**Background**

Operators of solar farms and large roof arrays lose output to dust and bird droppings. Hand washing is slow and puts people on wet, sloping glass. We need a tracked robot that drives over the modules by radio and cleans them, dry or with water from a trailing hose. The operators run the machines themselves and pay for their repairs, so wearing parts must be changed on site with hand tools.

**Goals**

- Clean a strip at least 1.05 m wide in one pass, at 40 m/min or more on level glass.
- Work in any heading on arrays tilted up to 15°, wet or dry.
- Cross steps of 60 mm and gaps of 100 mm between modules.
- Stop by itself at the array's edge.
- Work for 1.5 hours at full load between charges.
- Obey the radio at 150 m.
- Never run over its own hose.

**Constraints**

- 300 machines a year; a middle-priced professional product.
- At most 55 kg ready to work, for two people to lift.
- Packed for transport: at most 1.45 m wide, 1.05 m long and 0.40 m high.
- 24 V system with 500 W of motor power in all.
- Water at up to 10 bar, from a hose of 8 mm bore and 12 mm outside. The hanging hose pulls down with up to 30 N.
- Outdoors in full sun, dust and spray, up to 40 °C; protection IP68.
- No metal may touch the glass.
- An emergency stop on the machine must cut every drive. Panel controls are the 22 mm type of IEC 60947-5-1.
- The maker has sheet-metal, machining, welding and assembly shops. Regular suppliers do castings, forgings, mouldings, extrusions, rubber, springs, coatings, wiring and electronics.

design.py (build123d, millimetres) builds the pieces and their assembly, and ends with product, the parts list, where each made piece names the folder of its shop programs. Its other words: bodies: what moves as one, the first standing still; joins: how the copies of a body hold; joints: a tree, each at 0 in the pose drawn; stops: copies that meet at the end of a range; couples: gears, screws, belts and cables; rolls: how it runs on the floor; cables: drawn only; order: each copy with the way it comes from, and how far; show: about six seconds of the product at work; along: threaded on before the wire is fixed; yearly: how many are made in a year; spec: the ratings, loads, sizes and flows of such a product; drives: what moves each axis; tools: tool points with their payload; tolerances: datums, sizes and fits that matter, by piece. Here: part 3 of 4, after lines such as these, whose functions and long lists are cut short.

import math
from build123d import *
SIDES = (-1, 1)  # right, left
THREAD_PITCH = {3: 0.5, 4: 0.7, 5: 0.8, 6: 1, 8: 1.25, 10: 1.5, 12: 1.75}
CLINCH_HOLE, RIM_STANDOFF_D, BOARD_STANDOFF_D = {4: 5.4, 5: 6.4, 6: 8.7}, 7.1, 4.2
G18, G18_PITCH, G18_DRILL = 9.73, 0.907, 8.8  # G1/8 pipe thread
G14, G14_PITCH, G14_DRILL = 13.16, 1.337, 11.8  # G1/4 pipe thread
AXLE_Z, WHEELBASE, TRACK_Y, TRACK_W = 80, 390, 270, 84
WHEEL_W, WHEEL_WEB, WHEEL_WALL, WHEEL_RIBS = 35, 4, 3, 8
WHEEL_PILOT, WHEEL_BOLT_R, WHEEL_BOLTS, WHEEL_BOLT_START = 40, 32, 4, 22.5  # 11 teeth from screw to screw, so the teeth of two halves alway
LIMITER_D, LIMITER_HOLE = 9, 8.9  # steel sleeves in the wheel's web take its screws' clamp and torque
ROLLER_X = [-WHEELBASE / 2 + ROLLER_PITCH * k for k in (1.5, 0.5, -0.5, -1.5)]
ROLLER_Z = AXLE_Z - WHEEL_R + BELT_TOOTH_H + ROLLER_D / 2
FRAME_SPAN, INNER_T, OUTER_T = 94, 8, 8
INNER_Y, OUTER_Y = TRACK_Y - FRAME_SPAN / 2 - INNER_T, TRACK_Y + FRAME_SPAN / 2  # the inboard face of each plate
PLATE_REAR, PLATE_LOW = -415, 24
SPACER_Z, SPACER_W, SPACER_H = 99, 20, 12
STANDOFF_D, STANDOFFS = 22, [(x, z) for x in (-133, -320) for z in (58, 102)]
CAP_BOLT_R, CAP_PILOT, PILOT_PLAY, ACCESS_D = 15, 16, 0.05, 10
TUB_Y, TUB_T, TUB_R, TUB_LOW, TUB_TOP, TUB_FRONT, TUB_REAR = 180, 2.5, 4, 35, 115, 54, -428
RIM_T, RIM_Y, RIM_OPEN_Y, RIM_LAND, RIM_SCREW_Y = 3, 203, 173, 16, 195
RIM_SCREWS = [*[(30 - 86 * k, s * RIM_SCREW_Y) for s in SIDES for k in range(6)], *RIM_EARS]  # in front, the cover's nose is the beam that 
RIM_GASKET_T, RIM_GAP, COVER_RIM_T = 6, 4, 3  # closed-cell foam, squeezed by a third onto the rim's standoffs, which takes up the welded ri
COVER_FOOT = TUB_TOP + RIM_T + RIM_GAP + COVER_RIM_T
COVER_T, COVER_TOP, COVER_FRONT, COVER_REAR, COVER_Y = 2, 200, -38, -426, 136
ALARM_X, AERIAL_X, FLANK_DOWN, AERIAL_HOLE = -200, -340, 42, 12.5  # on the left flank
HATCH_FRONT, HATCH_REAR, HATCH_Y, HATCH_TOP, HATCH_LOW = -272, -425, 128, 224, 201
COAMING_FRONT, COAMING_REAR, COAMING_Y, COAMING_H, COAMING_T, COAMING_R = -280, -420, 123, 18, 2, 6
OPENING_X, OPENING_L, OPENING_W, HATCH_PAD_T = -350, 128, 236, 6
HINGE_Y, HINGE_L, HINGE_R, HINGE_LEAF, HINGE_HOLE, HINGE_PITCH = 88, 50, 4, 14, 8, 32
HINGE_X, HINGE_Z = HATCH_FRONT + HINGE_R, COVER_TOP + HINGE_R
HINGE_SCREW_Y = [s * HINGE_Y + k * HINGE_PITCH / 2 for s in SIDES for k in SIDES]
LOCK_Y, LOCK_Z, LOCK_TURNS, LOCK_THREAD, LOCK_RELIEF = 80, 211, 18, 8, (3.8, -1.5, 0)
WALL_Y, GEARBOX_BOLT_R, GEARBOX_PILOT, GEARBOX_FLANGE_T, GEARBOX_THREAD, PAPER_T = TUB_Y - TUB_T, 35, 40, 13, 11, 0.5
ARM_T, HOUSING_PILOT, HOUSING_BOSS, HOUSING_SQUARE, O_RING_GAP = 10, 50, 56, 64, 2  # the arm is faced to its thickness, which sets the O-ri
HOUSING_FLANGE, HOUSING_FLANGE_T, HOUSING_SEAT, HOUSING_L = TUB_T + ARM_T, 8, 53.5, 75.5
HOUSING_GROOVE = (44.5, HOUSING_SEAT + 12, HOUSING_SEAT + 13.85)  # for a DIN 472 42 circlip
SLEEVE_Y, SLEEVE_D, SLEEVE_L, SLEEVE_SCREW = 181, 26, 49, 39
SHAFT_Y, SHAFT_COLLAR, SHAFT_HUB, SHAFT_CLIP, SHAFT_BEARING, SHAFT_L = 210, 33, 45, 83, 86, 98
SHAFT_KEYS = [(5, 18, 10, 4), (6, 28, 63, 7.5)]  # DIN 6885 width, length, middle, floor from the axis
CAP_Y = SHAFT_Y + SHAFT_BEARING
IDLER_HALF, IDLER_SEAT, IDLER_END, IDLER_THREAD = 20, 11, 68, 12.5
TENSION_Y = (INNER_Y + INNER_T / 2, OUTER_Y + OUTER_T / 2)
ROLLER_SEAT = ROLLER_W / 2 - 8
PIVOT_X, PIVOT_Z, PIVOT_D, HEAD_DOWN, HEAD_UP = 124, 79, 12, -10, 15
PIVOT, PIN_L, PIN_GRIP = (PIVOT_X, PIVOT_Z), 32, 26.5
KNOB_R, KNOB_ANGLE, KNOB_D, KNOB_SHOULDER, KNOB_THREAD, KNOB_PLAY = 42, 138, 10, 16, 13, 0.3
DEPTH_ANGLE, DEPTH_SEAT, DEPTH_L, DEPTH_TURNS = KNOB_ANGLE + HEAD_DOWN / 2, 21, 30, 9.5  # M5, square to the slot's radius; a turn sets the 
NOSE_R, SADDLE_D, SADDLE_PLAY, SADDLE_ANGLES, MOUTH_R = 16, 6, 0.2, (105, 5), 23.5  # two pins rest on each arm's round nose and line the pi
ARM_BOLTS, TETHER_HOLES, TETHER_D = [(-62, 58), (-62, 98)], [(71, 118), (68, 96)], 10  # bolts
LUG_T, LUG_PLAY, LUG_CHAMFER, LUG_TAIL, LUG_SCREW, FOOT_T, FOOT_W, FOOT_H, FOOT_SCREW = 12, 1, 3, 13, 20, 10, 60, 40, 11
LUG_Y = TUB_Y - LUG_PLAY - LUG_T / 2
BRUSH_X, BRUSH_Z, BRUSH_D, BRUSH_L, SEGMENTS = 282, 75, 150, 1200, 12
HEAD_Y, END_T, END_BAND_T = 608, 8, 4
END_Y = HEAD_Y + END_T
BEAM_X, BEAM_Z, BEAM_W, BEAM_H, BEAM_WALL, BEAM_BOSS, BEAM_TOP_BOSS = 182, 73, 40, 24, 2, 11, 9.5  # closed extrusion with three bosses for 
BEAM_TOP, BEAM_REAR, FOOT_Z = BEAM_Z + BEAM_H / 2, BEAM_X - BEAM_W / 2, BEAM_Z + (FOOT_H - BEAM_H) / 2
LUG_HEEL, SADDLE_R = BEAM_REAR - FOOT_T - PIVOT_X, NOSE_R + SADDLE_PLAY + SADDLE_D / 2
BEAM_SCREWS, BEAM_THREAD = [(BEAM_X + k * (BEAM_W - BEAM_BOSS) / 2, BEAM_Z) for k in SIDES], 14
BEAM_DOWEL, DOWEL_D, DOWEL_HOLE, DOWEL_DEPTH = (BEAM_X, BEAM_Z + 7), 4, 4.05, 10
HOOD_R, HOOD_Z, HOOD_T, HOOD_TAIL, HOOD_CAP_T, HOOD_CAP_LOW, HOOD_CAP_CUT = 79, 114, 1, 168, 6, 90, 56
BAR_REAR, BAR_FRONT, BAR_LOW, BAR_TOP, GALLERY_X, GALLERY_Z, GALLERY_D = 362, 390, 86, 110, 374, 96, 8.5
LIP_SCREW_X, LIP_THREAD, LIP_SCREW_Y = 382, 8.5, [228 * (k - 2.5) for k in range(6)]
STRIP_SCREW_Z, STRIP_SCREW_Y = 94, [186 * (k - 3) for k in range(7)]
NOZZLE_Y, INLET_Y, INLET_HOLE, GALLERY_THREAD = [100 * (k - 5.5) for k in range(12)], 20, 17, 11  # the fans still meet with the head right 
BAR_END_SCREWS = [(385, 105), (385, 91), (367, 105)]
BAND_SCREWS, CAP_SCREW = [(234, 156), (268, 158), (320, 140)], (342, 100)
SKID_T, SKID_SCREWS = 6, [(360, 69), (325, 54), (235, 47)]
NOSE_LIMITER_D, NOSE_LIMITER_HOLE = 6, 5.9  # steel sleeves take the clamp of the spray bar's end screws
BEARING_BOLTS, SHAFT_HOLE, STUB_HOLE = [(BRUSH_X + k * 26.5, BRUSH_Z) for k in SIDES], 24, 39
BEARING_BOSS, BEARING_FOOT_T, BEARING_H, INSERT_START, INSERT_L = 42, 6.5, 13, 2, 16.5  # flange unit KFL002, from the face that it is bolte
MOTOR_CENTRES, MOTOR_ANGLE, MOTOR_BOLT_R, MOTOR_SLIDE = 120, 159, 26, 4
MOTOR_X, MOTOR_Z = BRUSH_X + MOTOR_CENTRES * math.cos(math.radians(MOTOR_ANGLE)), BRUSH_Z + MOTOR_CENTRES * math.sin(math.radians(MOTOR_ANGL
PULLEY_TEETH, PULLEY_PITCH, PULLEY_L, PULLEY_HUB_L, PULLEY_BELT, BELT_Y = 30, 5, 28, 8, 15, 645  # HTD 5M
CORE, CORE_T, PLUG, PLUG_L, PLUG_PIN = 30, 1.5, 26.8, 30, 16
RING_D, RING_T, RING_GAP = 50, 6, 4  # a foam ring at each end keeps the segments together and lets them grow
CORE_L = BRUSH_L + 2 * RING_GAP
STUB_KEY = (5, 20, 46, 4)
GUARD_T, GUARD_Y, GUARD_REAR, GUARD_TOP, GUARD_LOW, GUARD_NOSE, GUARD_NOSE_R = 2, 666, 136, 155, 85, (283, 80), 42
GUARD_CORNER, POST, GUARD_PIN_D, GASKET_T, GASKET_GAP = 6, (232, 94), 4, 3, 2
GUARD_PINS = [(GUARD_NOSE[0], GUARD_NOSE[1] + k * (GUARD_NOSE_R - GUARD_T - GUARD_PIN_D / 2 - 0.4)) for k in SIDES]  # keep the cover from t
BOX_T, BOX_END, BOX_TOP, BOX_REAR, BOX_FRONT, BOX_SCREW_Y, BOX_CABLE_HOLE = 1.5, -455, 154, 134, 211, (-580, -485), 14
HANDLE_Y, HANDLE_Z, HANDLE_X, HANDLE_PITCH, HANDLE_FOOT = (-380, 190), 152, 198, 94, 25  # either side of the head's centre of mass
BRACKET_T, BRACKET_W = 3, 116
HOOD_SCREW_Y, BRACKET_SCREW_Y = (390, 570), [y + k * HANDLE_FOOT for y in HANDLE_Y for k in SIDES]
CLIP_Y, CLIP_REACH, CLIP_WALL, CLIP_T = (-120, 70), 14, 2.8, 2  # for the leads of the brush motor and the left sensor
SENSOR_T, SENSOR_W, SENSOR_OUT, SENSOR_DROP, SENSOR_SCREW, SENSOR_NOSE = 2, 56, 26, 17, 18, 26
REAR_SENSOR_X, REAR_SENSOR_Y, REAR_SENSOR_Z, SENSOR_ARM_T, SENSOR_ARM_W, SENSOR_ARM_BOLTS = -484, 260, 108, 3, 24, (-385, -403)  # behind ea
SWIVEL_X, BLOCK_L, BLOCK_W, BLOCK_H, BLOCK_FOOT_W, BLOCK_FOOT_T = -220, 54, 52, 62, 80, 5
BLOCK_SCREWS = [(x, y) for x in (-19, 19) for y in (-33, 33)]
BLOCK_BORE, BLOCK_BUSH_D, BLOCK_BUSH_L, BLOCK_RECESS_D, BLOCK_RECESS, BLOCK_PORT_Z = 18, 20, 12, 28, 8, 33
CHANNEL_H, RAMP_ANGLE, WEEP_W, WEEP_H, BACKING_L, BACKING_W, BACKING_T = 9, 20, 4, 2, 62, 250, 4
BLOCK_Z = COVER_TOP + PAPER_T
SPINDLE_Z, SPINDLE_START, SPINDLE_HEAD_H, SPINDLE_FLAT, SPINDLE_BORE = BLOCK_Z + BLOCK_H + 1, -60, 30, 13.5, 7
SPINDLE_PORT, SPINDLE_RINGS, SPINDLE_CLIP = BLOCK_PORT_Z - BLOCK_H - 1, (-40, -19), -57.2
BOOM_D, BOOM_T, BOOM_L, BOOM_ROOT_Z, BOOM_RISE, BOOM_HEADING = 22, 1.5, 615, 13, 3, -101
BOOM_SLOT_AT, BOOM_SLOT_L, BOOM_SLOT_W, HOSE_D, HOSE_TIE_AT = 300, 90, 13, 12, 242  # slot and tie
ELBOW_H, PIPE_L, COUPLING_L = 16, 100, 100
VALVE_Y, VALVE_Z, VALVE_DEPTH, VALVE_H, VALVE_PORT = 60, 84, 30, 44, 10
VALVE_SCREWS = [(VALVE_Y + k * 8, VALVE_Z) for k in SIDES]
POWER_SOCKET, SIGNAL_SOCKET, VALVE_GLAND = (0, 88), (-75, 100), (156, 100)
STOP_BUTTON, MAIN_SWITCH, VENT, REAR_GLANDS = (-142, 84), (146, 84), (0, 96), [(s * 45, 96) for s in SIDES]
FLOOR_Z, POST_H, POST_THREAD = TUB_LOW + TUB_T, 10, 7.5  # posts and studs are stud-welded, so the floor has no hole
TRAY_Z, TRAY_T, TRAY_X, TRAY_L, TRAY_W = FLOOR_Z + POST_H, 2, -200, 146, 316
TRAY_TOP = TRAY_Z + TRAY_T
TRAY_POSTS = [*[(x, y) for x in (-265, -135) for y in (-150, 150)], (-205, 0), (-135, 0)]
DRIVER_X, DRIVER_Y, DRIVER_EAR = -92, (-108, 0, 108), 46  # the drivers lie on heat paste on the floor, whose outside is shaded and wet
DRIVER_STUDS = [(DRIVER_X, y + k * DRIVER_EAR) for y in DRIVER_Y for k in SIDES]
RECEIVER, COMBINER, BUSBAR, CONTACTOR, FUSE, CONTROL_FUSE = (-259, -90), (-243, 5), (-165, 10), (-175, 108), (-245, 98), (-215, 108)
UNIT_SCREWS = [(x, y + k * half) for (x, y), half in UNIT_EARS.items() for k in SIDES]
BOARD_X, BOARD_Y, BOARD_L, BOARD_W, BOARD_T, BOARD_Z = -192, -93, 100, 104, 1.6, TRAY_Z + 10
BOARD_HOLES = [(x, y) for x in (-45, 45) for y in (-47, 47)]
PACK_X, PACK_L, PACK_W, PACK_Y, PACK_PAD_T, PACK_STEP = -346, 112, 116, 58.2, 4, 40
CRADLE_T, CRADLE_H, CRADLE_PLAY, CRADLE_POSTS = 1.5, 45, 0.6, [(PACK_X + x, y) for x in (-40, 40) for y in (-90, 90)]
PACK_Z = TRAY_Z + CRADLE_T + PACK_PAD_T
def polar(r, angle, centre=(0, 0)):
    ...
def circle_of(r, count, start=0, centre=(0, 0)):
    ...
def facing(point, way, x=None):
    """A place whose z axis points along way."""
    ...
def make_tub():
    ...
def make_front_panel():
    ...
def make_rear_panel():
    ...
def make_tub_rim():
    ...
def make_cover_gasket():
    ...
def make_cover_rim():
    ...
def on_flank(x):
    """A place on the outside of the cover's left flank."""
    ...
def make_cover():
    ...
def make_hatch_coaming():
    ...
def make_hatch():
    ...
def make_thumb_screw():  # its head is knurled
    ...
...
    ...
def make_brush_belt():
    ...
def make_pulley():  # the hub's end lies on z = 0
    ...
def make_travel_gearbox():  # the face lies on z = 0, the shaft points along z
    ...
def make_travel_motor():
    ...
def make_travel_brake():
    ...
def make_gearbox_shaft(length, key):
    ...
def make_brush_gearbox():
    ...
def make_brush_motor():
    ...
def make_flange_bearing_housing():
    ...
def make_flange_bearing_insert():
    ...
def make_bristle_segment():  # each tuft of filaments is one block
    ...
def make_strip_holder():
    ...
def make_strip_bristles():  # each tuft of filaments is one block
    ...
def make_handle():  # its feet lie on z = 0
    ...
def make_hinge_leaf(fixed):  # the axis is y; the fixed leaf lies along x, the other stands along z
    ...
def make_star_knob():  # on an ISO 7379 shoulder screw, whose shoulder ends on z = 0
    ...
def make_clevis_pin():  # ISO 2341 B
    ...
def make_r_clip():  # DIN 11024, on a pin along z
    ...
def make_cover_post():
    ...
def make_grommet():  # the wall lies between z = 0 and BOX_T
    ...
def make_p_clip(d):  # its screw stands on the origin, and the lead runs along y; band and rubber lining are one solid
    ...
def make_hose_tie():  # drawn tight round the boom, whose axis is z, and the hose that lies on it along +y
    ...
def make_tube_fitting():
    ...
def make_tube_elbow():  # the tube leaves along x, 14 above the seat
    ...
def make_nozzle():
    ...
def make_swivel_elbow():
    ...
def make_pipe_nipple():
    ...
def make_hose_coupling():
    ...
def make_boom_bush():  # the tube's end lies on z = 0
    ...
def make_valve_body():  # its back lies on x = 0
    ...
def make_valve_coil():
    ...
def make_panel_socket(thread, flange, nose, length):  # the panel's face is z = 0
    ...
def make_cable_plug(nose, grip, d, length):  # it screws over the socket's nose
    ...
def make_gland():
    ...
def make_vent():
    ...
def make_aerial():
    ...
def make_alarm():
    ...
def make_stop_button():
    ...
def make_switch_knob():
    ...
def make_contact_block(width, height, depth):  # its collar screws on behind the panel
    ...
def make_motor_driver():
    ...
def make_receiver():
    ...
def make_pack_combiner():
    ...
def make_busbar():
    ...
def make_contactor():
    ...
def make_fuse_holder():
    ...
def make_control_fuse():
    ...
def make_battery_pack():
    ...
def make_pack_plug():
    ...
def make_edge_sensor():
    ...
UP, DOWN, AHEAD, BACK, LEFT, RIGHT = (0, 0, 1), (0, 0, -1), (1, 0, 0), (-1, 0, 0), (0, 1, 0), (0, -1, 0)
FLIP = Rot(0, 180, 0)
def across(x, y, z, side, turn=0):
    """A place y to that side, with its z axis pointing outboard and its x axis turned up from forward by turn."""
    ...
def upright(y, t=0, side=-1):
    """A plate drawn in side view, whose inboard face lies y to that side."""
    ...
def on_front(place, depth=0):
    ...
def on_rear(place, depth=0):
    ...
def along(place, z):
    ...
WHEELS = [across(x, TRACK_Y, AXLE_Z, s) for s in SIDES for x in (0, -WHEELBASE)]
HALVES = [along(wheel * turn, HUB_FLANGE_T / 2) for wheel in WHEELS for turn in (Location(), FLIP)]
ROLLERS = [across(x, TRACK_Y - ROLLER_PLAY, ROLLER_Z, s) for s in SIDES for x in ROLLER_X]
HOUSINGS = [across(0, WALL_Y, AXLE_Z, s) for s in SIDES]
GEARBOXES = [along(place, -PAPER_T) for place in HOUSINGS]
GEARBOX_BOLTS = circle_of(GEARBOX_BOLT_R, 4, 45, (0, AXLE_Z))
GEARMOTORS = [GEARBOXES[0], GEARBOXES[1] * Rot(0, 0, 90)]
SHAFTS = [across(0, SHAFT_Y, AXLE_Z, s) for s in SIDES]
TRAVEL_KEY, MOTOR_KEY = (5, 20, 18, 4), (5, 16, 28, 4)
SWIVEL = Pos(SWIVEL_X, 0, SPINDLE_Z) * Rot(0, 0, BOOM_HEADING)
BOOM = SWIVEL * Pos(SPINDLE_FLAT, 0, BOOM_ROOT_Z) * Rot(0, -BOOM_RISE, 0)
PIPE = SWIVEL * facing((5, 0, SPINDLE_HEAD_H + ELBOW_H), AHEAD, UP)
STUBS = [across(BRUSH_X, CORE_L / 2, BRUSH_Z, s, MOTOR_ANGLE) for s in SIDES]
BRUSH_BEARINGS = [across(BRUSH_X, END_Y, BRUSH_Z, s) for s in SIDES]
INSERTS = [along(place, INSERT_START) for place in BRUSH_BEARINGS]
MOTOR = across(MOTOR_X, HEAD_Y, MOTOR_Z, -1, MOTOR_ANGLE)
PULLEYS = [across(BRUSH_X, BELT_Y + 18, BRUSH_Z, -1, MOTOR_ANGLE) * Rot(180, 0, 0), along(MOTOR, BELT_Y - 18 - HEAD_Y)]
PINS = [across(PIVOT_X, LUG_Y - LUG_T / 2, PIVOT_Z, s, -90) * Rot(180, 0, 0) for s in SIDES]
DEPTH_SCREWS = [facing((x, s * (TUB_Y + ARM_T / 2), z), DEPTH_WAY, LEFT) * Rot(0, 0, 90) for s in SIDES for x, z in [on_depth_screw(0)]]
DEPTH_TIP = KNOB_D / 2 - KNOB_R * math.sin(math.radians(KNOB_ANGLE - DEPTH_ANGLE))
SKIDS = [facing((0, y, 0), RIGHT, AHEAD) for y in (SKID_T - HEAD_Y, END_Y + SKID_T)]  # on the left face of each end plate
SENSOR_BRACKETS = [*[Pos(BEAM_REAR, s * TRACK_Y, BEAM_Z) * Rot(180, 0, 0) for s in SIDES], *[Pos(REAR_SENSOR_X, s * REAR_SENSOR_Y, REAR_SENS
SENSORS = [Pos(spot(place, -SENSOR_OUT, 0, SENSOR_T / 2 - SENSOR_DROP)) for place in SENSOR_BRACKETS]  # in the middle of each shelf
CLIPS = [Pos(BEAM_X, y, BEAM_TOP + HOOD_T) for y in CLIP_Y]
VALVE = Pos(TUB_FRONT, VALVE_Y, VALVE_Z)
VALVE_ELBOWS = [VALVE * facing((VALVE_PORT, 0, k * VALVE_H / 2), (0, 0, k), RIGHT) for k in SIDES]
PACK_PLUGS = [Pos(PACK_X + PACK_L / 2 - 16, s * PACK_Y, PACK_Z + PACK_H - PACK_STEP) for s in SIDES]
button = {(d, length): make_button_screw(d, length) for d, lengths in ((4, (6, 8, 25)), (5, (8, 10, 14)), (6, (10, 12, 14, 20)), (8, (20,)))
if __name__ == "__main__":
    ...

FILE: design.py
    inner, outer = ({size: make(size) for size in BEARINGS} for make in (make_inner_ring, make_outer_ring))
    key_5x20, grub = make_key(5, 20), make_set_screw(5, 6)
    cap_5x30, sunk_6x20, flange_6x14 = make_cap_screw(5, 30), make_countersunk_screw(6, 20), make_flange_screw(6, 14)
    thin_nut, washer_12, clinch_4, blind_5 = make_nut(12, 18, 6), make_ring(13, 24, 2.5), make_clinch_nut(4), make_blind_nut(5)

    def each(piece, places):
        return [place * piece for place in places]

    def keyed(piece, places, seat):
        return [place * Pos(seat[3], 0, seat[2]) * piece for place in places]

    def both(piece, y, spots, turn=Location()):
        return [across(x, y, z, s) * turn * piece for s in SIDES for x, z in spots]

    main_bearings = [along(shaft, z) for shaft in SHAFTS for z in (SHAFT_COLLAR - 12, SHAFT_BEARING)]
    idler_bearings = [along(wheel * turn, IDLER_SEAT) for wheel in WHEELS[1::2] for turn in (FLIP, Location())]
    roller_bearings = [along(roller * turn, ROLLER_SEAT) for roller in ROLLERS for turn in (FLIP, Location())]
    motor_bolts = [MOTOR * Pos(x, y, END_T) for x, y in circle_of(MOTOR_BOLT_R, 4, 45)]
    idler_ends = [along(wheel * turn, FRAME_SPAN / 2 + t) for wheel in WHEELS[1::2] for turn, t in ((FLIP, INNER_T), (Location(), OUTER_T))]
    spacers = [(x, SPACER_Z) for x in ROLLER_X]
    wheel_bolts = [half * Pos(x, y) for half in HALVES for x, y in circle_of(WHEEL_BOLT_R, WHEEL_BOLTS, WHEEL_BOLT_START)]
    assembly = Compound(children=[
        # Chassis
        make_tub(),  # Tub-1
        on_front((0, 0), TUB_T) * make_front_panel(),  # Front panel-1
        facing((TUB_REAR, 0, 0), AHEAD, LEFT) * make_rear_panel(),  # Rear panel-1
        Pos(0, 0, TUB_TOP) * make_tub_rim(),  # Tub rim-1
        *each(make_ring(5, RIM_STANDOFF_D, RIM_T + RIM_GAP), [Pos(x, y, TUB_TOP) for x, y in RIM_SCREWS]),  # Rim standoff
        *each(make_floor_standoff(), [Pos(x, y, FLOOR_Z) for x, y in TRAY_POSTS + CRADLE_POSTS]),  # Floor standoff
        *each(make_weld_stud(), [Pos(x, y, FLOOR_Z) for x, y in DRIVER_STUDS]),  # Driver stud
        *each(make_head_arm(), [upright(TUB_Y, ARM_T, s) for s in SIDES]),  # Head arm
        *both(make_flange_screw(6, 12), WALL_Y, ARM_BOLTS, FLIP),  # Arm screw
        # Travel drives
        *each(make_travel_gearbox(), GEARMOTORS),  # Travel gearbox
        *each(make_travel_motor(), GEARMOTORS),  # Travel motor
        *each(make_travel_brake(), GEARMOTORS),  # Travel brake
        *each(make_gearbox_shaft(30, TRAVEL_KEY), GEARBOXES),  # Travel output
        *keyed(key_5x20, GEARBOXES, TRAVEL_KEY),  # Output key
        *both(make_coupling_sleeve(), SLEEVE_Y, [(0, AXLE_Z)]),  # Coupling sleeve
        *both(grub, SLEEVE_Y, [(0, AXLE_Z)], facing((-SLEEVE_D / 2, 0, SLEEVE_SCREW), BACK)),  # Sleeve screw
        *both(make_o_ring(HOUSING_PILOT, 2.5), TUB_Y + O_RING_GAP / 2, [(0, AXLE_Z)]),  # Housing O-ring
        *each(make_drive_housing(), HOUSINGS),  # Drive housing
        *each(make_gearbox_gasket(), GEARBOXES),  # Gearbox gasket
        *both(cap_5x30, WALL_Y + HOUSING_FLANGE + HOUSING_FLANGE_T, GEARBOX_BOLTS),  # Gearbox screw
        *each(make_drive_shaft(), SHAFTS),  # Drive shaft
        *keyed(make_key(5, 18), SHAFTS, SHAFT_KEYS[0]),  # Sleeve key
        *keyed(make_key(6, 28), SHAFTS, SHAFT_KEYS[1]),  # Hub key
        *each(inner[6004], main_bearings),  # Drive bearing inner
        *each(outer[6004], main_bearings),  # Drive bearing outer
        *each(make_bore_circlip(), [along(place, HOUSING_GROOVE[1] + 0.05) for place in HOUSINGS]),  # Housing circlip
        *each(make_shaft_seal(), [along(place, HOUSING_L) * FLIP for place in HOUSINGS]),  # Shaft seal
        *each(make_drive_hub(), WHEELS[::2]),  # Drive hub
        *each(make_circlip(21, 2.8, 4.2, 1.2), [along(shaft, SHAFT_CLIP + 0.05) for shaft in SHAFTS]),  # Hub circlip
        *each(make_wheel_half(), HALVES),  # Wheel half
        *each(make_ring(6.2, LIMITER_D, WHEEL_WEB), wheel_bolts),  # Wheel limiter
        *each(flange_6x14, [along(place, WHEEL_WEB) for place in wheel_bolts]),  # Wheel screw
        # Track frames
        *both(make_frame_standoff(), TUB_Y, STANDOFFS),  # Frame standoff
        *both(make_flange_screw(8, 16), WALL_Y, STANDOFFS, FLIP),  # Standoff screw
        *each(make_inner_plate(), [upright(INNER_Y, INNER_T, s) for s in SIDES]),  # Inner plate
        *both(button[8, 20], INNER_Y + INNER_T, STANDOFFS),  # Frame screw
        *both(make_plate_spacer(), TRACK_Y, spacers),  # Plate spacer
        *both(button[6, 20], INNER_Y, spacers, FLIP),  # Inner spacer screw
        *both(button[6, 20], OUTER_Y + OUTER_T, spacers),  # Outer spacer screw
        *each(make_roller_axle(), ROLLERS),  # Roller axle
        *both(flange_6x14, INNER_Y, [(x, ROLLER_Z) for x in ROLLER_X], FLIP),  # Axle screw
        *each(make_road_roller(), ROLLERS),  # Road roller
        *each(inner[6000], roller_bearings),  # Roller bearing inner
        *each(outer[6000], roller_bearings),  # Roller bearing outer
        *each(make_roller_spacer(), [along(place, BEARINGS[6000][3]) for place in roller_bearings]),  # Roller spacer

        *each(make_idler_axle(), WHEELS[1::2]),  # Idler axle
        *each(make_idler_hub(), WHEELS[1::2]),  # Idler hub
        *each(inner[6002], idler_bearings),  # Idler bearing inner
        *each(outer[6002], idler_bearings),  # Idler bearing outer
        *each(make_idler_spacer(), [along(place, BEARINGS[6002][3]) for place in idler_bearings]),  # Idler spacer
        *each(washer_12, idler_ends),  # Axle washer
        *each(thin_nut, [along(place, 2.5) for place in idler_ends]),  # Axle nut
        *each(make_cap_screw(4, 40), [facing((PLATE_REAR, s * y, AXLE_Z), BACK) for s in SIDES for y in TENSION_Y]),  # Tension screw
        *each(make_track(), [facing((-WHEELBASE / 2, s * TRACK_Y, AXLE_Z), RIGHT, AHEAD) for s in SIDES]),  # Track
        upright(OUTER_Y) * make_right_outer_plate(),  # Right outer plate-1
        upright(OUTER_Y, 0, 1) * make_left_outer_plate(),  # Left outer plate-1
        *both(make_outer_housing(), CAP_Y, [(0, AXLE_Z)]),  # Outer housing
        *both(make_countersunk_screw(5, 14), OUTER_Y + OUTER_T, circle_of(CAP_BOLT_R, 4, 0, (0, AXLE_Z))),  # Housing screw
        # Panels
        VALVE * make_valve_body(),  # Valve body-1
        VALVE * make_valve_coil(),  # Valve coil-1
        *each(make_flange_screw(4, 10), [on_front(place, TUB_T) * FLIP for place in VALVE_SCREWS]),  # Valve screw
        *each(make_tube_elbow(), VALVE_ELBOWS),  # Tube elbow
        on_front(POWER_SOCKET) * make_panel_socket(22, 30, 20, 10),  # Brush socket-1
        on_front(POWER_SOCKET, -3) * make_cable_plug(20, 10, 26, 55),  # Brush plug-1
        on_front(SIGNAL_SOCKET) * make_panel_socket(12, 18, 12, 8),  # Sensor socket-1
        on_front(SIGNAL_SOCKET, -3) * make_cable_plug(12, 8, 17, 42),  # Sensor plug-1
        *each(make_gland(), [on_front(VALVE_GLAND), *[on_rear(place) for place in REAR_GLANDS]]),  # Cable gland
        on_rear(VENT) * make_vent(),  # Vent-1
        *each(thin_nut, [on_front(SIGNAL_SOCKET, TUB_T) * FLIP, on_front(VALVE_GLAND, TUB_T) * FLIP, *[on_rear(place, TUB_T) * FLIP for place in (*REAR_GLANDS, VENT)], along(on_flank(AERIAL_X), -COVER_T) * FLIP]),  # Gland nut
        *each(make_nut(22, 27, 5), [on_front(POWER_SOCKET, TUB_T) * FLIP, along(on_flank(ALARM_X), -COVER_T) * FLIP]),  # Panel nut
        on_rear(STOP_BUTTON) * make_stop_button(),  # Stop button-1
        on_rear(STOP_BUTTON, TUB_T) * FLIP * make_contact_block(30, 38, 45),  # Stop contacts-1
        on_rear(MAIN_SWITCH) * make_switch_knob(),  # Main switch knob-1
        on_rear(MAIN_SWITCH, TUB_T) * FLIP * make_contact_block(42, 42, 52),  # Main switch-1
        *each(make_sensor_arm(), [Pos(0, 0, REAR_SENSOR_Z) * Rot(turn, 0, 0) for turn in (180, 0)]),  # Sensor arm
        *both(button[6, 10], INNER_Y - SENSOR_ARM_T, [(x, REAR_SENSOR_Z) for x in SENSOR_ARM_BOLTS], FLIP),  # Sensor arm screw
        *each(make_sensor_bracket(), SENSOR_BRACKETS),  # Sensor bracket
        *each(button[6, 10], [place * facing((-SENSOR_T, k * SENSOR_SCREW, 0), BACK) for place in SENSOR_BRACKETS for k in SIDES]),  # Sensor screw
        *each(make_clinch_nut(6), [place * facing((SENSOR_ARM_T, k * SENSOR_SCREW, 0), AHEAD) for place in SENSOR_BRACKETS[2:] for k in SIDES]),  # Arm clinch nut
        *each(make_edge_sensor(), [along(place, -SENSOR_NOSE) for place in SENSORS]),  # Edge sensor
        *each(make_nut(18, 24, 4), [along(place, z) for place in SENSORS for z in (SENSOR_T / 2, -SENSOR_T / 2 - 4)]),  # Sensor nut
        # Electrics
        Pos(0, 0, TRAY_Z) * make_electronics_tray(),  # Electronics tray-1
        *each(clinch_4, [facing((x, y, TRAY_Z), DOWN) for x, y in UNIT_SCREWS]),  # Tray clinch nut
        *each(button[4, 8], [Pos(x, y, TRAY_TOP) for x, y in TRAY_POSTS]),  # Tray screw
        *each(make_motor_driver(), [Pos(DRIVER_X, y, FLOOR_Z) for y in DRIVER_Y]),  # Motor driver
        *each(make_flange_nut(), [Pos(x, y, FLOOR_Z + 3) for x, y in DRIVER_STUDS]),  # Driver nut
        Pos(*RECEIVER, TRAY_TOP) * make_receiver(),  # Receiver-1
        Pos(*COMBINER, TRAY_TOP) * make_pack_combiner(),  # Pack combiner-1
        Pos(*BUSBAR, TRAY_TOP) * make_busbar(),  # Distribution block-1
        Pos(*CONTACTOR, TRAY_TOP) * make_contactor(),  # Contactor-1
        Pos(*FUSE, TRAY_TOP) * make_fuse_holder(),  # Fuse holder-1
        Pos(*CONTROL_FUSE, TRAY_TOP) * make_control_fuse(),  # Control fuse-1
        *each(button[4, 8], [Pos(x, y, TRAY_TOP + 3) for x, y in UNIT_SCREWS]),  # Unit screw
        *each(make_ring(3, BOARD_STANDOFF_D, BOARD_Z - TRAY_Z), [Pos(BOARD_X + x, BOARD_Y + y, TRAY_Z) for x, y in BOARD_HOLES]),  # Board standoff
        Pos(BOARD_X, BOARD_Y, BOARD_Z) * make_control_board(),  # Control board-1
        *each(make_board_screw(), [Pos(BOARD_X + x, BOARD_Y + y, BOARD_Z + BOARD_T) for x, y in BOARD_HOLES]),  # Board screw
        Pos(PACK_X, 0, TRAY_Z) * Rot(180, 0, 0) * make_battery_cradle(),  # Battery cradle-1
        *each(button[4, 8], [Pos(x, y, TRAY_Z + CRADLE_T) for x, y in CRADLE_POSTS]),  # Cradle screw
        Pos(PACK_X, 0, TRAY_Z + CRADLE_T) * make_battery_pad(),  # Battery pad-1
        *each(make_battery_pack(), [Pos(PACK_X, s * PACK_Y, PACK_Z) for s in SIDES]),  # Battery pack
        *each(make_pack_plug(), PACK_PLUGS),  # Pack plug
        # Cover and hatch
        Pos(0, 0, TUB_TOP + RIM_T + (RIM_GAP - RIM_GASKET_T) / 2) * make_cover_gasket(),  # Cover gasket-1
        Pos(0, 0, COVER_FOOT - COVER_RIM_T) * make_cover_rim(),  # Cover rim-1
        make_cover(),  # Cover-1
        *each(button[5, 10], [Pos(x, y, COVER_FOOT) for x, y in RIM_SCREWS]),  # Cover screw
        on_flank(ALARM_X) * make_alarm(),  # Alarm-1
        on_flank(AERIAL_X) * make_aerial(),  # Aerial-1
        Pos(0, 0, COVER_TOP) * make_hatch_coaming(),  # Hatch coaming-1
        make_hatch(),  # Hatch-1
        Pos((COAMING_FRONT + COAMING_REAR) / 2, 0, HATCH_TOP - COVER_T - HATCH_PAD_T) * make_hatch_pad(),  # Hatch pad-1
        *each(make_hinge_leaf(True), [Pos(HINGE_X, s * HINGE_Y, HINGE_Z) for s in SIDES]),  # Hinge base
        *each(make_hinge_leaf(False), [Pos(HINGE_X, s * HINGE_Y, HINGE_Z) for s in SIDES]),  # Hinge leaf
        *each(button[4, 8], [Pos(HINGE_X + HINGE_HOLE, y, COVER_TOP + 1.6) for y in HINGE_SCREW_Y]),  # Hinge screw
        *each(button[4, 6], [facing((HATCH_FRONT + 1.6, y, HINGE_Z + HINGE_HOLE), AHEAD) for y in HINGE_SCREW_Y]),  # Hatch screw
        *each(make_blind_nut(4), [facing((HINGE_X + HINGE_HOLE, y, COVER_TOP - COVER_T), DOWN) for y in HINGE_SCREW_Y]),  # Cover clinch nut
        *each(clinch_4, [facing((HATCH_FRONT - COVER_T, y, HINGE_Z + HINGE_HOLE), BACK) for y in HINGE_SCREW_Y]),  # Hatch clinch nut
        *each(blind_5, [facing((COAMING_REAR + COAMING_T, s * LOCK_Y, LOCK_Z), AHEAD) for s in SIDES]),  # Lock nut
        *each(make_thumb_screw(), [facing((COAMING_REAR, s * LOCK_Y, LOCK_Z), BACK) for s in SIDES]),  # Thumb screw
        # Hose swivel
        Pos(SWIVEL_X, 0, COVER_TOP) * make_block_gasket(),  # Block gasket-1
        Pos(SWIVEL_X, 0, BLOCK_Z) * make_swivel_block(),  # Swivel block-1
        Pos(SWIVEL_X, 0, COVER_TOP - COVER_T - BACKING_T) * make_backing_plate(),  # Backing plate-1
        *each(blind_5, [facing((SWIVEL_X + x, y, COVER_TOP - COVER_T - BACKING_T), DOWN) for x, y in BLOCK_SCREWS]),  # Block nut
        *each(make_flange_screw(5, 16), [Pos(SWIVEL_X + x, y, BLOCK_Z + BLOCK_FOOT_T) for x, y in BLOCK_SCREWS]),  # Block screw
        Pos(SWIVEL_X, 0, BLOCK_Z + BLOCK_H) * make_flanged_bush(BLOCK_BORE, BLOCK_BUSH_L),  # Upper bush-1
        facing((SWIVEL_X, 0, BLOCK_Z + BLOCK_RECESS), DOWN) * make_flanged_bush(16, 12),  # Lower bush-1
        SWIVEL * make_swivel_spindle(),  # Swivel spindle-1
        *each(make_o_ring(15, 1.5), [along(SWIVEL, z) for z in SPINDLE_RINGS]),  # Spindle O-ring
        along(SWIVEL, SPINDLE_CLIP + 0.05) * make_circlip(15.2, 2.2, 3.7, 1),  # Spindle circlip-1
        BOOM * make_boom(),  # Boom-1
        BOOM * facing((BOOM_L, 0, 0), AHEAD) * make_boom_bush(),  # Boom bush-1
        BOOM * facing((HOSE_TIE_AT, 0, 0), AHEAD, LEFT) * make_hose_tie(),  # Hose tie-1
        along(SWIVEL, SPINDLE_HEAD_H) * make_swivel_elbow(),  # Swivel elbow-1
        PIPE * make_pipe_nipple(),  # Pipe nipple-1
        along(PIPE, PIPE_L - 9) * make_hose_coupling(),  # Hose coupling-1
        *each(make_tube_fitting(), [facing((SWIVEL_X + BLOCK_L / 2, 0, BLOCK_Z + BLOCK_PORT_Z), AHEAD), Pos(GALLERY_X, INLET_Y, BAR_TOP)]),  # Tube fitting
        # Head mount
        *each(make_head_lug(), [facing((PIVOT_X, s * LUG_Y, PIVOT_Z), RIGHT, AHEAD) for s in SIDES]),  # Head lug
        *both(make_dowel(SADDLE_D, 20), LUG_Y - LUG_T / 2 + 1, [polar(SADDLE_R, angle, PIVOT) for angle in SADDLE_ANGLES]),  # Saddle pin
        *each(make_lug_foot(), [facing((BEAM_REAR - FOOT_T, s * LUG_Y, FOOT_Z), AHEAD, LEFT) for s in SIDES]),  # Lug foot
        *each(sunk_6x20, [facing((BEAM_REAR, s * LUG_Y, FOOT_Z + k * FOOT_SCREW), AHEAD) for s in SIDES for k in SIDES]),  # Foot screw
        *each(make_cap_screw(6, 20), [facing((BEAM_REAR - FOOT_T, s * LUG_Y + k * LUG_SCREW, BEAM_Z), BACK) for s in SIDES for k in SIDES]),  # Lug screw
        *each(make_clevis_pin(), PINS),  # Head pin
        *both(make_ring(12.1, 18, 1), TUB_Y + ARM_T, [PIVOT]),  # Pin washer
        *each(make_r_clip(), [along(pin, -PIN_GRIP) for pin in PINS]),  # R-clip
        *both(make_star_knob(), LUG_Y + LUG_T / 2, [polar(KNOB_R, KNOB_ANGLE, PIVOT)]),  # Depth knob
        *each(cap_5x30, [along(place, DEPTH_TIP + DEPTH_L) for place in DEPTH_SCREWS]),  # Depth screw
        *each(make_nut(5, 8, 4.7), [along(place, DEPTH_SEAT) for place in DEPTH_SCREWS]),  # Depth nut
        # Brush head
        make_head_beam(),  # Head beam-1
        *both(make_dowel(DOWEL_D, 16), HEAD_Y - DOWEL_DEPTH, [BEAM_DOWEL]),  # Beam dowel
        upright(HEAD_Y) * make_drive_end_plate(),  # Drive end plate-1
        upright(HEAD_Y, 0, 1) * make_idle_end_plate(),  # Idle end plate-1
        *both(sunk_6x20, END_Y, BEAM_SCREWS),  # Beam screw
        *each(make_skid(), SKIDS),  # Skid
        *each(make_countersunk_screw(4, 12), [place * Pos(x, z) * FLIP for place in SKIDS for x, z in SKID_SCREWS]),  # Skid screw
        make_spray_bar(),  # Spray bar-1
        *each(make_nose_skid(), [upright(END_Y, SKID_T, s) for s in SIDES]),  # Nose skid
        *both(make_ring(4.3, NOSE_LIMITER_D, SKID_T), END_Y, BAR_END_SCREWS),  # Nose limiter
        *both(button[4, 25], END_Y + SKID_T, BAR_END_SCREWS),  # Bar screw
        *both(make_taper_plug(), HEAD_Y - 1, [(GALLERY_X, GALLERY_Z)]),  # Gallery plug
        *each(make_nozzle(), [facing((GALLERY_X, y, BAR_LOW), DOWN, AHEAD) for y in NOZZLE_Y]),  # Nozzle
        make_strip_holder(),  # Strip holder-1
        make_strip_bristles(),  # Strip bristles-1
        *each(button[4, 8], [facing((BAR_FRONT + 2, y, STRIP_SCREW_Z), AHEAD) for y in STRIP_SCREW_Y]),  # Strip screw
        make_hood(),  # Hood-1
        *each(make_hood_cap(), [upright(HEAD_Y - HOOD_CAP_T, HOOD_CAP_T, s) for s in SIDES]),  # Hood cap
        *both(button[5, 10], HEAD_Y + END_BAND_T, BAND_SCREWS),  # Band screw
        *both(button[5, 14], END_Y, [CAP_SCREW]),  # Cap screw
        *each(button[5, 8], [Pos(LIP_SCREW_X, y, BAR_TOP + HOOD_T) for y in LIP_SCREW_Y]),  # Lip screw
        *each(button[6, 10], [Pos(BEAM_X, y, BEAM_TOP + HOOD_T) for y in HOOD_SCREW_Y]),  # Hood screw
        CLIPS[0] * make_p_clip(8),  # Motor lead clip-1
        CLIPS[1] * make_p_clip(4),  # Sensor lead clip-1
        *each(button[6, 12], [along(place, CLIP_T) for place in CLIPS]),  # Clip screw
        *each(make_handle_bracket(), [Pos(BEAM_X, y, BEAM_TOP + HOOD_T) for y in HANDLE_Y]),  # Handle bracket
        *each(button[6, 12], [Pos(BEAM_X, y, BEAM_TOP + HOOD_T + BRACKET_T) for y in BRACKET_SCREW_Y]),  # Bracket screw
        *each(make_handle(), [facing((HANDLE_X, y, HANDLE_Z), BACK, LEFT) for y in HANDLE_Y]),  # Handle
        *each(button[6, 12], [facing((HANDLE_X + BRACKET_T, y + k * HANDLE_PITCH / 2, HANDLE_Z), AHEAD) for y in HANDLE_Y for k in SIDES]),  # Handle screw
        # Roller and its drive
        along(STUBS[0], -CORE_L / 2) * make_roller_core(),  # Roller core-1
        STUBS[0] * make_drive_stub(),  # Drive stub-1
        STUBS[1] * make_idle_stub(),  # Idle stub-1
        STUBS[0] * facing((-CORE / 2, 0, -PLUG_PIN), AHEAD) * make_ring(3.6, 6, CORE),  # Spring pin-1
        *each(make_bristle_segment(), [along(STUBS[0], k * BRUSH_L / SEGMENTS - BRUSH_L - RING_GAP) for k in range(SEGMENTS)]),  # Bristle segment
        *each(make_roller_ring(), [along(place, -(RING_GAP + RING_T) / 2) for place in STUBS]),  # Roller ring
        *each(make_flange_bearing_housing(), BRUSH_BEARINGS),  # Brush bearing housing
        *each(make_flange_bearing_insert(), INSERTS),  # Brush bearing insert
        *each(make_set_screw(4, 4), [place * facing((0, 11.5, 14), LEFT) for place in INSERTS]),  # Insert screw
        *both(button[6, 14], END_Y + BEARING_FOOT_T, BEARING_BOLTS),  # Bearing screw
        MOTOR * make_brush_gearbox(),  # Brush gearbox-1
        MOTOR * make_brush_motor(),  # Brush motor-1
        MOTOR * make_gearbox_shaft(38, MOTOR_KEY),  # Brush output-1
        *each(make_ring(5.3, 10, 1), motor_bolts),  # Motor washer
        *each(make_hexagon_screw(), [along(place, 1) for place in motor_bolts]),  # Motor screw
        *keyed(key_5x20, STUBS[:1], STUB_KEY),  # Roller key
        *keyed(make_key(5, 16), [MOTOR], MOTOR_KEY),  # Motor key
        *each(make_pulley(), PULLEYS),  # Pulley
        *each(grub, [place * facing((0, 13, PULLEY_HUB_L / 2), LEFT) for place in PULLEYS]),  # Pulley screw
        across((BRUSH_X + MOTOR_X) / 2, BELT_Y, (BRUSH_Z + MOTOR_Z) / 2, -1, MOTOR_ANGLE) * make_brush_belt(),  # Brush belt-1
        across(POST[0], END_Y, POST[1], -1) * make_cover_post(),  # Cover post-1
        *each(make_ring(2.4, GUARD_PIN_D, 16), [across(x, HEAD_Y, z, -1) for x, z in GUARD_PINS]),  # Cover pin
        upright(END_Y + (GASKET_GAP - GASKET_T) / 2) * make_drive_cover_gasket(),  # Drive cover gasket-1
        upright(END_Y + GASKET_GAP) * make_drive_cover_band(),  # Drive cover band-1
        upright(GUARD_Y) * make_drive_cover_face(),  # Drive cover face-1
        across(POST[0], GUARD_Y + GUARD_T, POST[1], -1) * button[6, 12],  # Drive cover screw-1
        make_motor_box(),  # Motor box-1
        *each(button[6, 10], [facing((BEAM_REAR - BOX_T, y, BEAM_Z), BACK) for y in BOX_SCREW_Y]),  # Box screw
        facing((MOTOR_X, BOX_END - BOX_T, MOTOR_Z), LEFT) * make_grommet(),  # Grommet-1
    ])


# The product

def n(name, *numbers):
    return [f"{name}-{k}" for k in numbers]


def all_of(name, count):
    return n(name, *range(1, count + 1))


def lot(name, size, index):
    """The copies of the index-th lot of that size."""
    return n(name, *range(index * size + 1, (index + 1) * size + 1))


def one_each(k, *names):
    return [f"{name}-{k}" for name in names]


def made(name, material, finish):
    return name, {"folder": name.lower().replace(" ", "_"), "material": material, "finish": finish}


def standard(size, *names, finish="stainless steel"):
    return {name: {"bought": size, "finish": finish, "material": "stainless steel 304"} for name in names}


def bought(what, material, finish, grams, *threads, **more):
    return {"bought": what, "material": material, "finish": finish, "grams": grams, **({"threads": list(threads)} if threads else {}), **more}


def thread(male, d, pitch, start, end):
    start, end = ([0, 0, p] if isinstance(p, (int, float)) else list(p) for p in (start, end))
    return {"male": male, "d": d, "pitch": pitch, "from": start, "to": end}


SHEET, PLATE, PROFILE, TURNED = "aluminium 5052-H32", "aluminium 6061-T6", "aluminium 6063-T6", "stainless steel 303"
GREY, PALE, YELLOW, BLACK, SILVER, STEEL = "#4a4f55 paint", "#dcdcd8 paint", "#f0a818 paint", "#17181a paint", "aluminium", "stainless steel"
TRAVEL = "brushless planetary gear motor 60 mm, 24 V 150 W 3000 rpm, 28:1, 12 N m, Hall sensors, spring brake 24 V 7 W"
BRUSH_DRIVE = "sealed brushless planetary gear motor 60 mm, 24 V 200 W 3000 rpm, 10:1, 6 N m, Hall sensors"
WATER_VALVE = "solenoid water valve 2/2, G1/8, 24 V 6 W, closed at rest, 10 bar, IP68"
FLANGE_BEARING = "sealed self-aligning oval flange bearing unit KFL002, shaft 15, stainless insert"
HINGE = "torque hinge 50 x 28, 0.8 N m, black, for M4"

# Screws and nuts are set with medium thread locker, all but the thumb screws, depth knobs and depth screws; pipe threads with sealant.
pieces = {
    **dict([made("Tub", SHEET, PALE), made("Front panel", SHEET, PALE), made("Rear panel", SHEET, PALE), made("Tub rim", SHEET, PALE),
            made("Cover", SHEET, GREY), made("Cover rim", SHEET, GREY), made("Hatch coaming", SHEET, GREY), made("Hatch", SHEET, YELLOW),
            made("Cover gasket", "foam", "black foam"), made("Hatch pad", "foam", "black foam"), made("Battery pad", "foam", "black foam"),
            made("Gearbox gasket", "card", "dark grey plastic"), made("Block gasket", "card", "dark grey plastic"),  # it is waterproof, nitrile-bound gasket paper
            made("Battery cradle", "galvanised steel DX51D", "zinc steel"),  # its weight at the tail holds the tracks down in a stop downhill
            made("Electronics tray", SHEET, SILVER), made("Control board", "FR4", "green plastic"),
            made("Head arm", PLATE, SILVER), made("Inner plate", PLATE, YELLOW), made("Right outer plate", PLATE, SILVER), made("Left outer plate", PLATE, SILVER),
            made("Plate spacer", PLATE, YELLOW), made("Frame standoff", PLATE, SILVER), made("Drive housing", PLATE, SILVER), made("Outer housing", PLATE, SILVER),
            made("Coupling sleeve", TURNED, STEEL), made("Drive shaft", "stainless steel 420", STEEL), made("Idler axle", TURNED, STEEL),
            made("Roller axle", PLATE, SILVER), made("Roller spacer", PLATE, SILVER), made("Idler spacer", PLATE, SILVER),
            made("Drive hub", PLATE, SILVER), made("Idler hub", PLATE, SILVER), made("Wheel half", "PA6-GF30", "#f0a010 plastic"), made("Road roller", "acetal (POM)", "#f0a818 plastic"),
            made("Swivel block", PLATE, "#17181a anodised"), made("Backing plate", SHEET, GREY), made("Swivel spindle", "stainless steel 304", STEEL), made("Boom", "stainless steel 304", STEEL),
            made("Head lug", PLATE, SILVER), made("Lug foot", PLATE, SILVER), made("Head beam", PROFILE, SILVER), made("Spray bar", PROFILE, BLACK),
            made("Hood", SHEET, GREY), made("Hood cap", SHEET, GREY), made("Drive end plate", PLATE, BLACK), made("Idle end plate", PLATE, BLACK),
            made("Roller core", PROFILE, SILVER), made("Drive stub", TURNED, STEEL), made("Idle stub", TURNED, STEEL),
            made("Drive cover face", SHEET, GREY), made("Drive cover band", SHEET, GREY), made("Drive cover gasket", "foam", "black foam"),
            made("Motor box", SHEET, GREY), made("Handle bracket", SHEET, YELLOW), made("Sensor bracket", SHEET, SILVER), made("Sensor arm", SHEET, SILVER),
            made("Skid", "acetal (POM)", "black plastic"), made("Nose skid", "acetal (POM)", "black plastic"), made("Roller ring", "foam", "black foam"), made("Thumb screw", TURNED, STEEL)]),
    **standard("ISO7380 M4x6", "Hatch screw"), **standard("ISO7380 M4x8", "Hinge screw", "Tray screw", "Unit screw", "Cradle screw", "Strip screw"),
    **standard("ISO7380 M4x25", "Bar screw"), **standard("ISO7380 M5x8", "Lip screw"),
    **standard("ISO7380 M5x10", "Cover screw", "Band screw"), **standard("ISO7380 M5x14", "Cap screw"), **standard("ISO4017 M5x16", "Motor screw"),
    **standard("ISO7380 M6x10", "Hood screw", "Box screw", "Sensor screw", "Sensor arm screw"), **standard("ISO7380 M6x12", "Clip screw", "Bracket screw", "Handle screw", "Drive cover screw"),
    **standard("ISO7380 M6x14", "Bearing screw"), **standard("ISO7380 M6x20", "Inner spacer screw", "Outer spacer screw"), **standard("ISO7380 M8x20", "Frame screw"),
    **standard("ISO4762 M5x30", "Gearbox screw"), **standard("ISO4762 M6x20", "Lug screw"),
    **standard("ISO10642 M5x14", "Housing screw", finish="blackened steel"), **standard("ISO10642 M4x12", "Skid screw", finish="blackened steel"), **standard("ISO10642 M6x20", "Foot screw", "Beam screw"), **standard("ISO7045 M3x6", "Board screw"),
    **standard("ISO4026 M4x4", "Insert screw"), **standard("ISO4026 M5x6", "Sleeve screw", "Pulley screw"),
    **standard("ISO4035 M12", "Axle nut"), **standard("ISO4035 M12x1.5", "Gland nut"), **standard("ISO7089 M12", "Axle washer"), **standard("ISO4032 M5", "Depth nut"), **standard("ISO7089 M5", "Motor washer"),
    **standard("CLINCH M4", "Tray clinch nut", "Hatch clinch nut"), **standard("CLINCH M6", "Arm clinch nut"), **standard("STANDOFF M3x10", "Board standoff"), **standard("STANDOFF M5x7", "Rim standoff"),

    **standard("ISO2338 4x16", "Beam dowel"), **standard("ISO2338 6x20", "Saddle pin"),
    **{f"{name} bearing {ring}": {"bought": f"BEARING {size}-2RS", "material": "stainless steel 420", "finish": STEEL} for name, size in (("Drive", 6004), ("Idler", 6002), ("Roller", 6000)) for ring in ("inner", "outer")},
    "Housing O-ring": {"bought": "ORING 50x2.5", "material": "rubber EPDM"}, "Spindle O-ring": {"bought": "ORING 15x1.5", "material": "rubber EPDM"},
    "Cable gland": {"bought": "GLAND M12", "finish": "black plastic"},
    **{name: bought(f"blind self-clinching nut M{d}, closed end", "stainless steel 304", STEEL, grams, thread(False, d, THREAD_PITCH[d], -0.9, BLIND_NUTS[d][4]))
       for name, d, grams in (("Cover clinch nut", 4, 1.9), ("Lock nut", 5, 2.2), ("Block nut", 5, 2.2))},
    **{name: bought(f"{kind} button head screw with flange M{d} x {length}, stainless", "stainless steel 304", STEEL, grams, thread(True, d, THREAD_PITCH[d], 0, -length))
       for name, kind, d, length, grams in (("Wheel screw", "socket", 6, 14, 4.8), ("Axle screw", "socket", 6, 14, 4.8), ("Valve screw", "self-sealing", 4, 10, 1.5),
                                            ("Block screw", "self-sealing", 5, 16, 3.5), ("Arm screw", "self-sealing", 6, 12, 4.4), ("Standoff screw", "self-sealing", 8, 16, 10.5))},
    **{name: bought(f"P-clip {d} mm, band 15 wide, rubber-lined stainless steel, M6", "stainless steel 304", "black rubber", grams) for name, d, grams in (("Motor lead clip", 8, 10), ("Sensor lead clip", 4, 8))},
    "Tension screw": bought("socket cap screw M4 x 40, threaded up to the head, stainless", "stainless steel 304", STEEL, 4, thread(True, 4, 0.7, 0, -40)),
    "Depth screw": bought("socket cap screw M5 x 30, threaded up to the head, stainless", "stainless steel 304", STEEL, 5.5, thread(True, 5, 0.8, 0, -30)),
    "Wheel limiter": bought("knurled compression limiter for M6, 6.2 x 9 x 4, stainless", "stainless steel 303", STEEL, 1),
    "Nose limiter": bought("knurled compression limiter for M4, 4.3 x 6 x 6, stainless", "stainless steel 303", STEEL, 0.6),
    "Gallery plug": bought("taper screw plug DIN906 R1/8, stainless, hexagon socket 5", "stainless steel 303", STEEL, 3.6, thread(True, G18, G18_PITCH, 0, -8)),
    "Hose tie": bought("cable tie 4.8 x 200, UV-proof nylon, 220 N", "PA6", "black plastic", 1.2),
    "Floor standoff": bought("weld standoff ISO 13918 IT, M4 inside, 7.1 x 10, aluminium", "aluminium 5754", SILVER, 0.8, thread(False, 4, 0.7, POST_H, POST_H - POST_THREAD)),
    "Driver stud": bought("weld stud M4 x 10, ISO 13918 PT, aluminium", "aluminium 5754", SILVER, 0.4, thread(True, 4, 0.7, 10, 2)),
    "Driver nut": bought("serrated flange nut M4, stainless", "stainless steel 304", STEEL, 1.5, thread(False, 4, 0.7, 0, 4.6)),
    **{name: bought(f"parallel key DIN6885 A {w} x {w} x {length}", "stainless steel 316", STEEL, round(w * w * length * 0.0075, 1))
       for name, (w, length, *_) in (("Output key", TRAVEL_KEY), ("Sleeve key", SHAFT_KEYS[0]), ("Hub key", SHAFT_KEYS[1]), ("Roller key", STUB_KEY), ("Motor key", MOTOR_KEY))},
    "Travel gearbox": bought(TRAVEL, "steel and aluminium", "steel", 950, *[thread(False, 5, 0.8, (x, y, 0), (x, y, -GEARBOX_THREAD)) for x, y in circle_of(GEARBOX_BOLT_R, 4, 45)]),
    "Travel motor": bought(TRAVEL, "aluminium and steel", BLACK, 780), "Travel brake": bought(TRAVEL, "steel", "zinc steel", 320), "Travel output": bought(TRAVEL, "steel C45", "steel", 60),
    "Brush gearbox": bought(BRUSH_DRIVE, "steel and aluminium", "steel", 750, *[thread(False, 5, 0.8, (x, y, 0), (x, y, -12)) for x, y in circle_of(MOTOR_BOLT_R, 4, 45)]),
    "Brush motor": bought(BRUSH_DRIVE, "aluminium and steel", BLACK, 950), "Brush output": bought(BRUSH_DRIVE, "stainless steel 420", STEEL, 70),
    "Shaft seal": bought("rotary shaft seal 25 x 42 x 7, type AS, nbr, stainless spring", "rubber", "black rubber", 13),
    "Hub circlip": bought("shaft circlip DIN 471 22 x 1.2, stainless", "stainless spring steel 301", STEEL, 1.5, flexible=True),
    "Housing circlip": bought("bore circlip DIN 472 42 x 1.75, stainless", "stainless spring steel 301", STEEL, 5.4, flexible=True),
    "Spindle circlip": bought("shaft circlip DIN 471 16 x 1, stainless", "stainless spring steel 301", STEEL, 0.7, flexible=True),
    "Track": bought("track belt T10, 84 wide, endless, 1220 long, corded, with guide rib and 62 Shore A block tread", "rubber", "black rubber", 1250, flexible=True),
    "Brush belt": bought("timing belt round-tooth 5 mm, 15 wide, endless, 390 long, 78 teeth", "rubber", "black rubber", 20, flexible=True),
    "Pulley": bought("timing pulley HTD 5M, 30 teeth, 15 mm belt, bore 14, keyway", "aluminium 6061", SILVER, 94.5, thread(False, 5, 0.8, (0, 7, 4), (0, 16.5, 4))),
    "Brush bearing housing": bought(FLANGE_BEARING, "zinc", "zinc steel", 62),
    "Brush bearing insert": bought(FLANGE_BEARING, "stainless steel 420", STEEL, 25, thread(False, 4, 0.7, (0, 7.5, 14), (0, 11, 14))),
    "Bristle segment": bought("roller brush segment 150 x 100, PA66 bristles 0.2 mm on a glass-filled PP hub, square bore 30", "nylon bristles", "#55575a plastic", 135),
    "Strip holder": bought("strip brush holder, h-profile for 6 mm backing, 1216 long", "aluminium 6063", BLACK, 220), "Strip bristles": bought("strip brush, 6 mm backing, 75 mm nylon bristles, 1216 long", "nylon bristles", "#6b6c6c plastic", 170),
    "Spring pin": bought("spring pin ISO 8752 6 x 30, stainless", "stainless spring steel 301", STEEL, 4), "Cover pin": bought("spring pin ISO 8752 4 x 16, stainless", "stainless spring steel 301", STEEL, 1),
    "Handle": bought("bridge handle 112, M6 inserts 94 apart, yellow", "PA6-GF30", "#f0a818 plastic", 48, *[thread(False, 6, 1, (k * HANDLE_PITCH / 2, 0, 0), (k * HANDLE_PITCH / 2, 0, 12)) for k in SIDES]),
    "Hinge base": bought(HINGE, "zinc", BLACK, 22), "Hinge leaf": bought(HINGE, "zinc", BLACK, 19),
    "Depth knob": bought("star knob 32 on a stainless shoulder screw 10 x 16, M8, ISO 7379", "PA6-GF30", "black plastic", 32, thread(True, 8, 1.25, 0, -KNOB_THREAD)),
    "Head pin": bought("clevis pin ISO2341 B 12 x 32, 3.2 mm cross hole, stainless", "stainless steel 303", STEEL, 37), "Pin washer": bought("shim washer DIN 988 12 x 18 x 1, stainless", "stainless steel 304", STEEL, 1.1),
    "R-clip": bought("R-clip 2.5 mm, for 9 to 13 mm pin, DIN11024, stainless A2", "stainless spring steel 301", STEEL, 4.1, flexible=True),
    "Cover post": bought("hexagon standoff M6 x 50, male-female, 10 across flats", "stainless steel 303", STEEL, 32, thread(True, 6, 1, 0, -7.5), thread(False, 6, 1, 50, 36)),
    "Grommet": bought("rubber grommet, hole 14, cable 8, wall 1.5", "rubber EPDM", "black rubber", 1.2),
    "Boom bush": bought("ribbed push-in end bush for tube 22 x 1.5, flared bore 12.4", "TPE", "grey plastic", 3),
    "Upper bush": bought("flanged plain bush 18 x 20 x 12, flange 26, plastic", "filled pa6 with solid lubricant", "dark grey plastic", 1.4),
    "Lower bush": bought("flanged plain bush 16 x 18 x 12, flange 24, plastic", "filled pa6 with solid lubricant", "dark grey plastic", 1.2),
    "Tube fitting": bought("push-in fitting G1/8, 8 mm tube, straight, 10 bar, for water", "brass", "nickel", 17, thread(True, G18, G18_PITCH, 0, -6)),
    "Tube elbow": bought("push-in elbow G1/8, 8 mm tube, swivelling, 10 bar, for water", "brass", "brass", 24, thread(True, G18, G18_PITCH, 0, -6)),
    "Nozzle": bought("flat fan nozzle G1/8, 120 deg, 0.7 mm, 0.4 l/min at 3 bar", "stainless steel 303", STEEL, 8, thread(True, G18, G18_PITCH, 0, -5)),
    "Swivel elbow": bought("street elbow G1/4, male to female, 25 bar", "brass", "nickel", 55, thread(True, G14, G14_PITCH, 0, -9), thread(False, G14, G14_PITCH, (14, 0, ELBOW_H), (4, 0, ELBOW_H))),
    "Pipe nipple": bought("pipe nipple G1/4 x 100", "stainless steel 304", STEEL, 70, thread(True, G14, G14_PITCH, 0, 10), thread(True, G14, G14_PITCH, PIPE_L, PIPE_L - 10)),
    "Hose coupling": bought("quick hose coupling with strainer, G1/4 to hose 8 x 12, 10 bar", "acetal (POM)", "#1287d0 plastic", 45, thread(False, G14, G14_PITCH, 0, 10)),
    "Valve body": bought(WATER_VALVE, "brass", "brass", 210, *[thread(False, G18, G18_PITCH, (VALVE_PORT, 0, k * VALVE_H / 2), (VALVE_PORT, 0, k * (VALVE_H / 2 - 8))) for k in SIDES],
                         *[thread(False, 4, 0.7, (0, y - VALVE_Y, 0), (9, y - VALVE_Y, 0)) for y, _ in VALVE_SCREWS]),
    "Valve coil": bought(WATER_VALVE, "PA6-GF30", "black plastic", 120),
    "Brush socket": bought("sealed circular panel socket M22, 3 power pins 25 A and 5 signal pins, IP68", "PA6-GF30", "black plastic", 22, thread(True, 22, 1.5, 0, -13), thread(True, 20, 1, 3, 13)),
    "Brush plug": bought("sealed circular cable plug, keyed, 3 power pins 25 A and 5 signal pins, IP68", "PA6-GF30", "black plastic", 35, thread(False, 20, 1, 0, 10)),
    "Sensor socket": bought("circular connector M12 A, 4 pins, panel, front mount, 4 A, IP68", "brass", "nickel", 14, thread(True, 12, 1.5, 0, -13), thread(True, 12, 1, 3, 11)),
    "Sensor plug": bought("circular cable plug M12 A, 4 pins, straight, for two cables, 4 A, IP68", "PA6", "black plastic", 18, thread(False, 12, 1, 0, 8)),
    "Panel nut": bought("panel nut M22 x 1.5", "brass", "nickel", 9, thread(False, 22, 1.5, 0, 5)),
    "Sensor nut": bought("sensor nut M18 x 1", "stainless steel 303", STEEL, 7, thread(False, 18, 1, 0, 4)),
    "Vent": bought("membrane vent M12 x 1.5, IP68", "PA6", "black plastic", 3, thread(True, 12, 1.5, 0, -10)),
    "Aerial": bought("stub aerial 2.4 GHz, panel mount M12, IP68", "ABS", "black plastic", 20, thread(True, 12, 1.5, 0, -10)),
    "Alarm": bought("flashing buzzer 22 mm, 24 V 0.5 W, red, sealed", "PC", "red plastic", 24, thread(True, 22, 1.5, 0, -14)),
    "Stop button": bought("emergency stop head 22 mm, 40 mm mushroom, twist release, sealed", "PA6", "red plastic", 35, thread(True, 22, 1.5, 0, -12)),
    "Stop contacts": bought("stop contact block with collar, 2 NC, 24 V 6 A", "PA6", "black plastic", 35, thread(False, 22, 1.5, 0, 10)),
    "Main switch knob": bought("rotary switch handle 22 mm, sealed", "PA6", "black plastic", 30, thread(True, 22, 1.5, 0, -12)),
    "Main switch": bought("rotary battery main switch body, 48 V 63 A", "PA6", "dark grey plastic", 110, thread(False, 22, 1.5, 0, 10)),
    "Edge sensor": bought("radar edge sensor M18, 24 V 0.6 W, NPN output, 30 to 300 mm, IP68", "PBT-GF30", "black plastic", 35, thread(True, 18, 1, 0, 42)),
    "Motor driver": bought("brushless motor driver 24 V, 15 A, 30 A peak, Hall inputs, cooled through its base, screw terminals", "aluminium 6063", BLACK, 170),
    "Receiver": bought("radio receiver 2.4 GHz, 5 V 0.2 W, serial output with fail-safe, 200 m", "ABS", "black plastic", 18),
    "Pack combiner": bought("dual battery combiner 24 V, 2 x 50 A, MOSFET switches, passes braking current back", "aluminium 6063", "#1d4f91 paint", 85),
    "Distribution block": bought("fused distribution block 100 A with return bar, blade fuses 20, 25, 20 and 2 A", "PA6", "black plastic", 95),
    "Contactor": bought("sealed DC contactor 100 A, coil 24 V 5 W", "PA6-GF30", "black plastic", 190),
    "Fuse holder": bought("MIDI fuse holder with slow 40 A fuse, 32 V", "PA6", "black plastic", 45), "Control fuse": bought("mini blade fuse holder with 3 A fuse, 32 V", "PA6", "black plastic", 12),
    "Battery pack": bought("lithium-ion battery pack of 18650 cells, 24 V 29 Ah, with protection board, thermistor and fuse", "ABS", "#1d4f91 plastic", 3950),
    "Pack plug": bought("keyed battery plug XT90, angled, 45 A, 90 A peak", "PA6", "#e8c020 plastic", 15),
}

SIDE_NAMES = ("right", "left")
bodies, joints, couples, drives = {"frame": []}, [], [], []


def hinge(name, on, at, axis, copies, **more):
    bodies[name] = copies
    joints.append({"name": name, "type": "hinge", "on": on, "moves": name, "at": list(at), "axis": list(axis), **more})


def wheel_fasteners(j):
    return [*lot("Wheel limiter", 2 * WHEEL_BOLTS, j), *lot("Wheel screw", 2 * WHEEL_BOLTS, j)]


for i, (s, side) in enumerate(zip(SIDES, SIDE_NAMES)):
    hinge(f"{side} drive", "frame", (0, s * TRACK_Y, AXLE_Z), LEFT,
          [*one_each(i + 1, "Travel output", "Output key", "Coupling sleeve", "Sleeve screw", "Drive shaft", "Sleeve key", "Hub key", "Drive hub", "Hub circlip"),
           *lot("Drive bearing inner", 2, i), *lot("Wheel half", 2, 2 * i), *wheel_fasteners(2 * i)])
    hinge(f"{side} idler", "frame", (-WHEELBASE, s * TRACK_Y, AXLE_Z), LEFT, [f"Idler hub-{i + 1}", *lot("Idler bearing outer", 2, i), *lot("Wheel half", 2, 2 * i + 1), *wheel_fasteners(2 * i + 1)])
    drives.append({"joint": f"{side} drive", "by": one_each(i + 1, "Travel gearbox", "Travel output"), "rated": 12, "peak": 24, "speed": 643, "brake": True})
    couples.append({"follows": f"{side} idler", "drive": f"{side} drive", "between": n("Wheel half", 4 * i + 3, 4 * i + 1), "belt": f"Track-{i + 1}"})
    for k, x in enumerate(ROLLER_X):
        hinge(f"{side} roller {k + 1}", "frame", (x, s * TRACK_Y, ROLLER_Z), LEFT, [f"Road roller-{4 * i + k + 1}", *lot("Roller bearing outer", 2, 4 * i + k)])
        couples.append({"follows": f"{side} roller {k + 1}", "drive": f"{side} drive", "between": [f"Road roller-{4 * i + k + 1}", f"Wheel half-{4 * i + 1}"], "belt": f"Track-{i + 1}"})
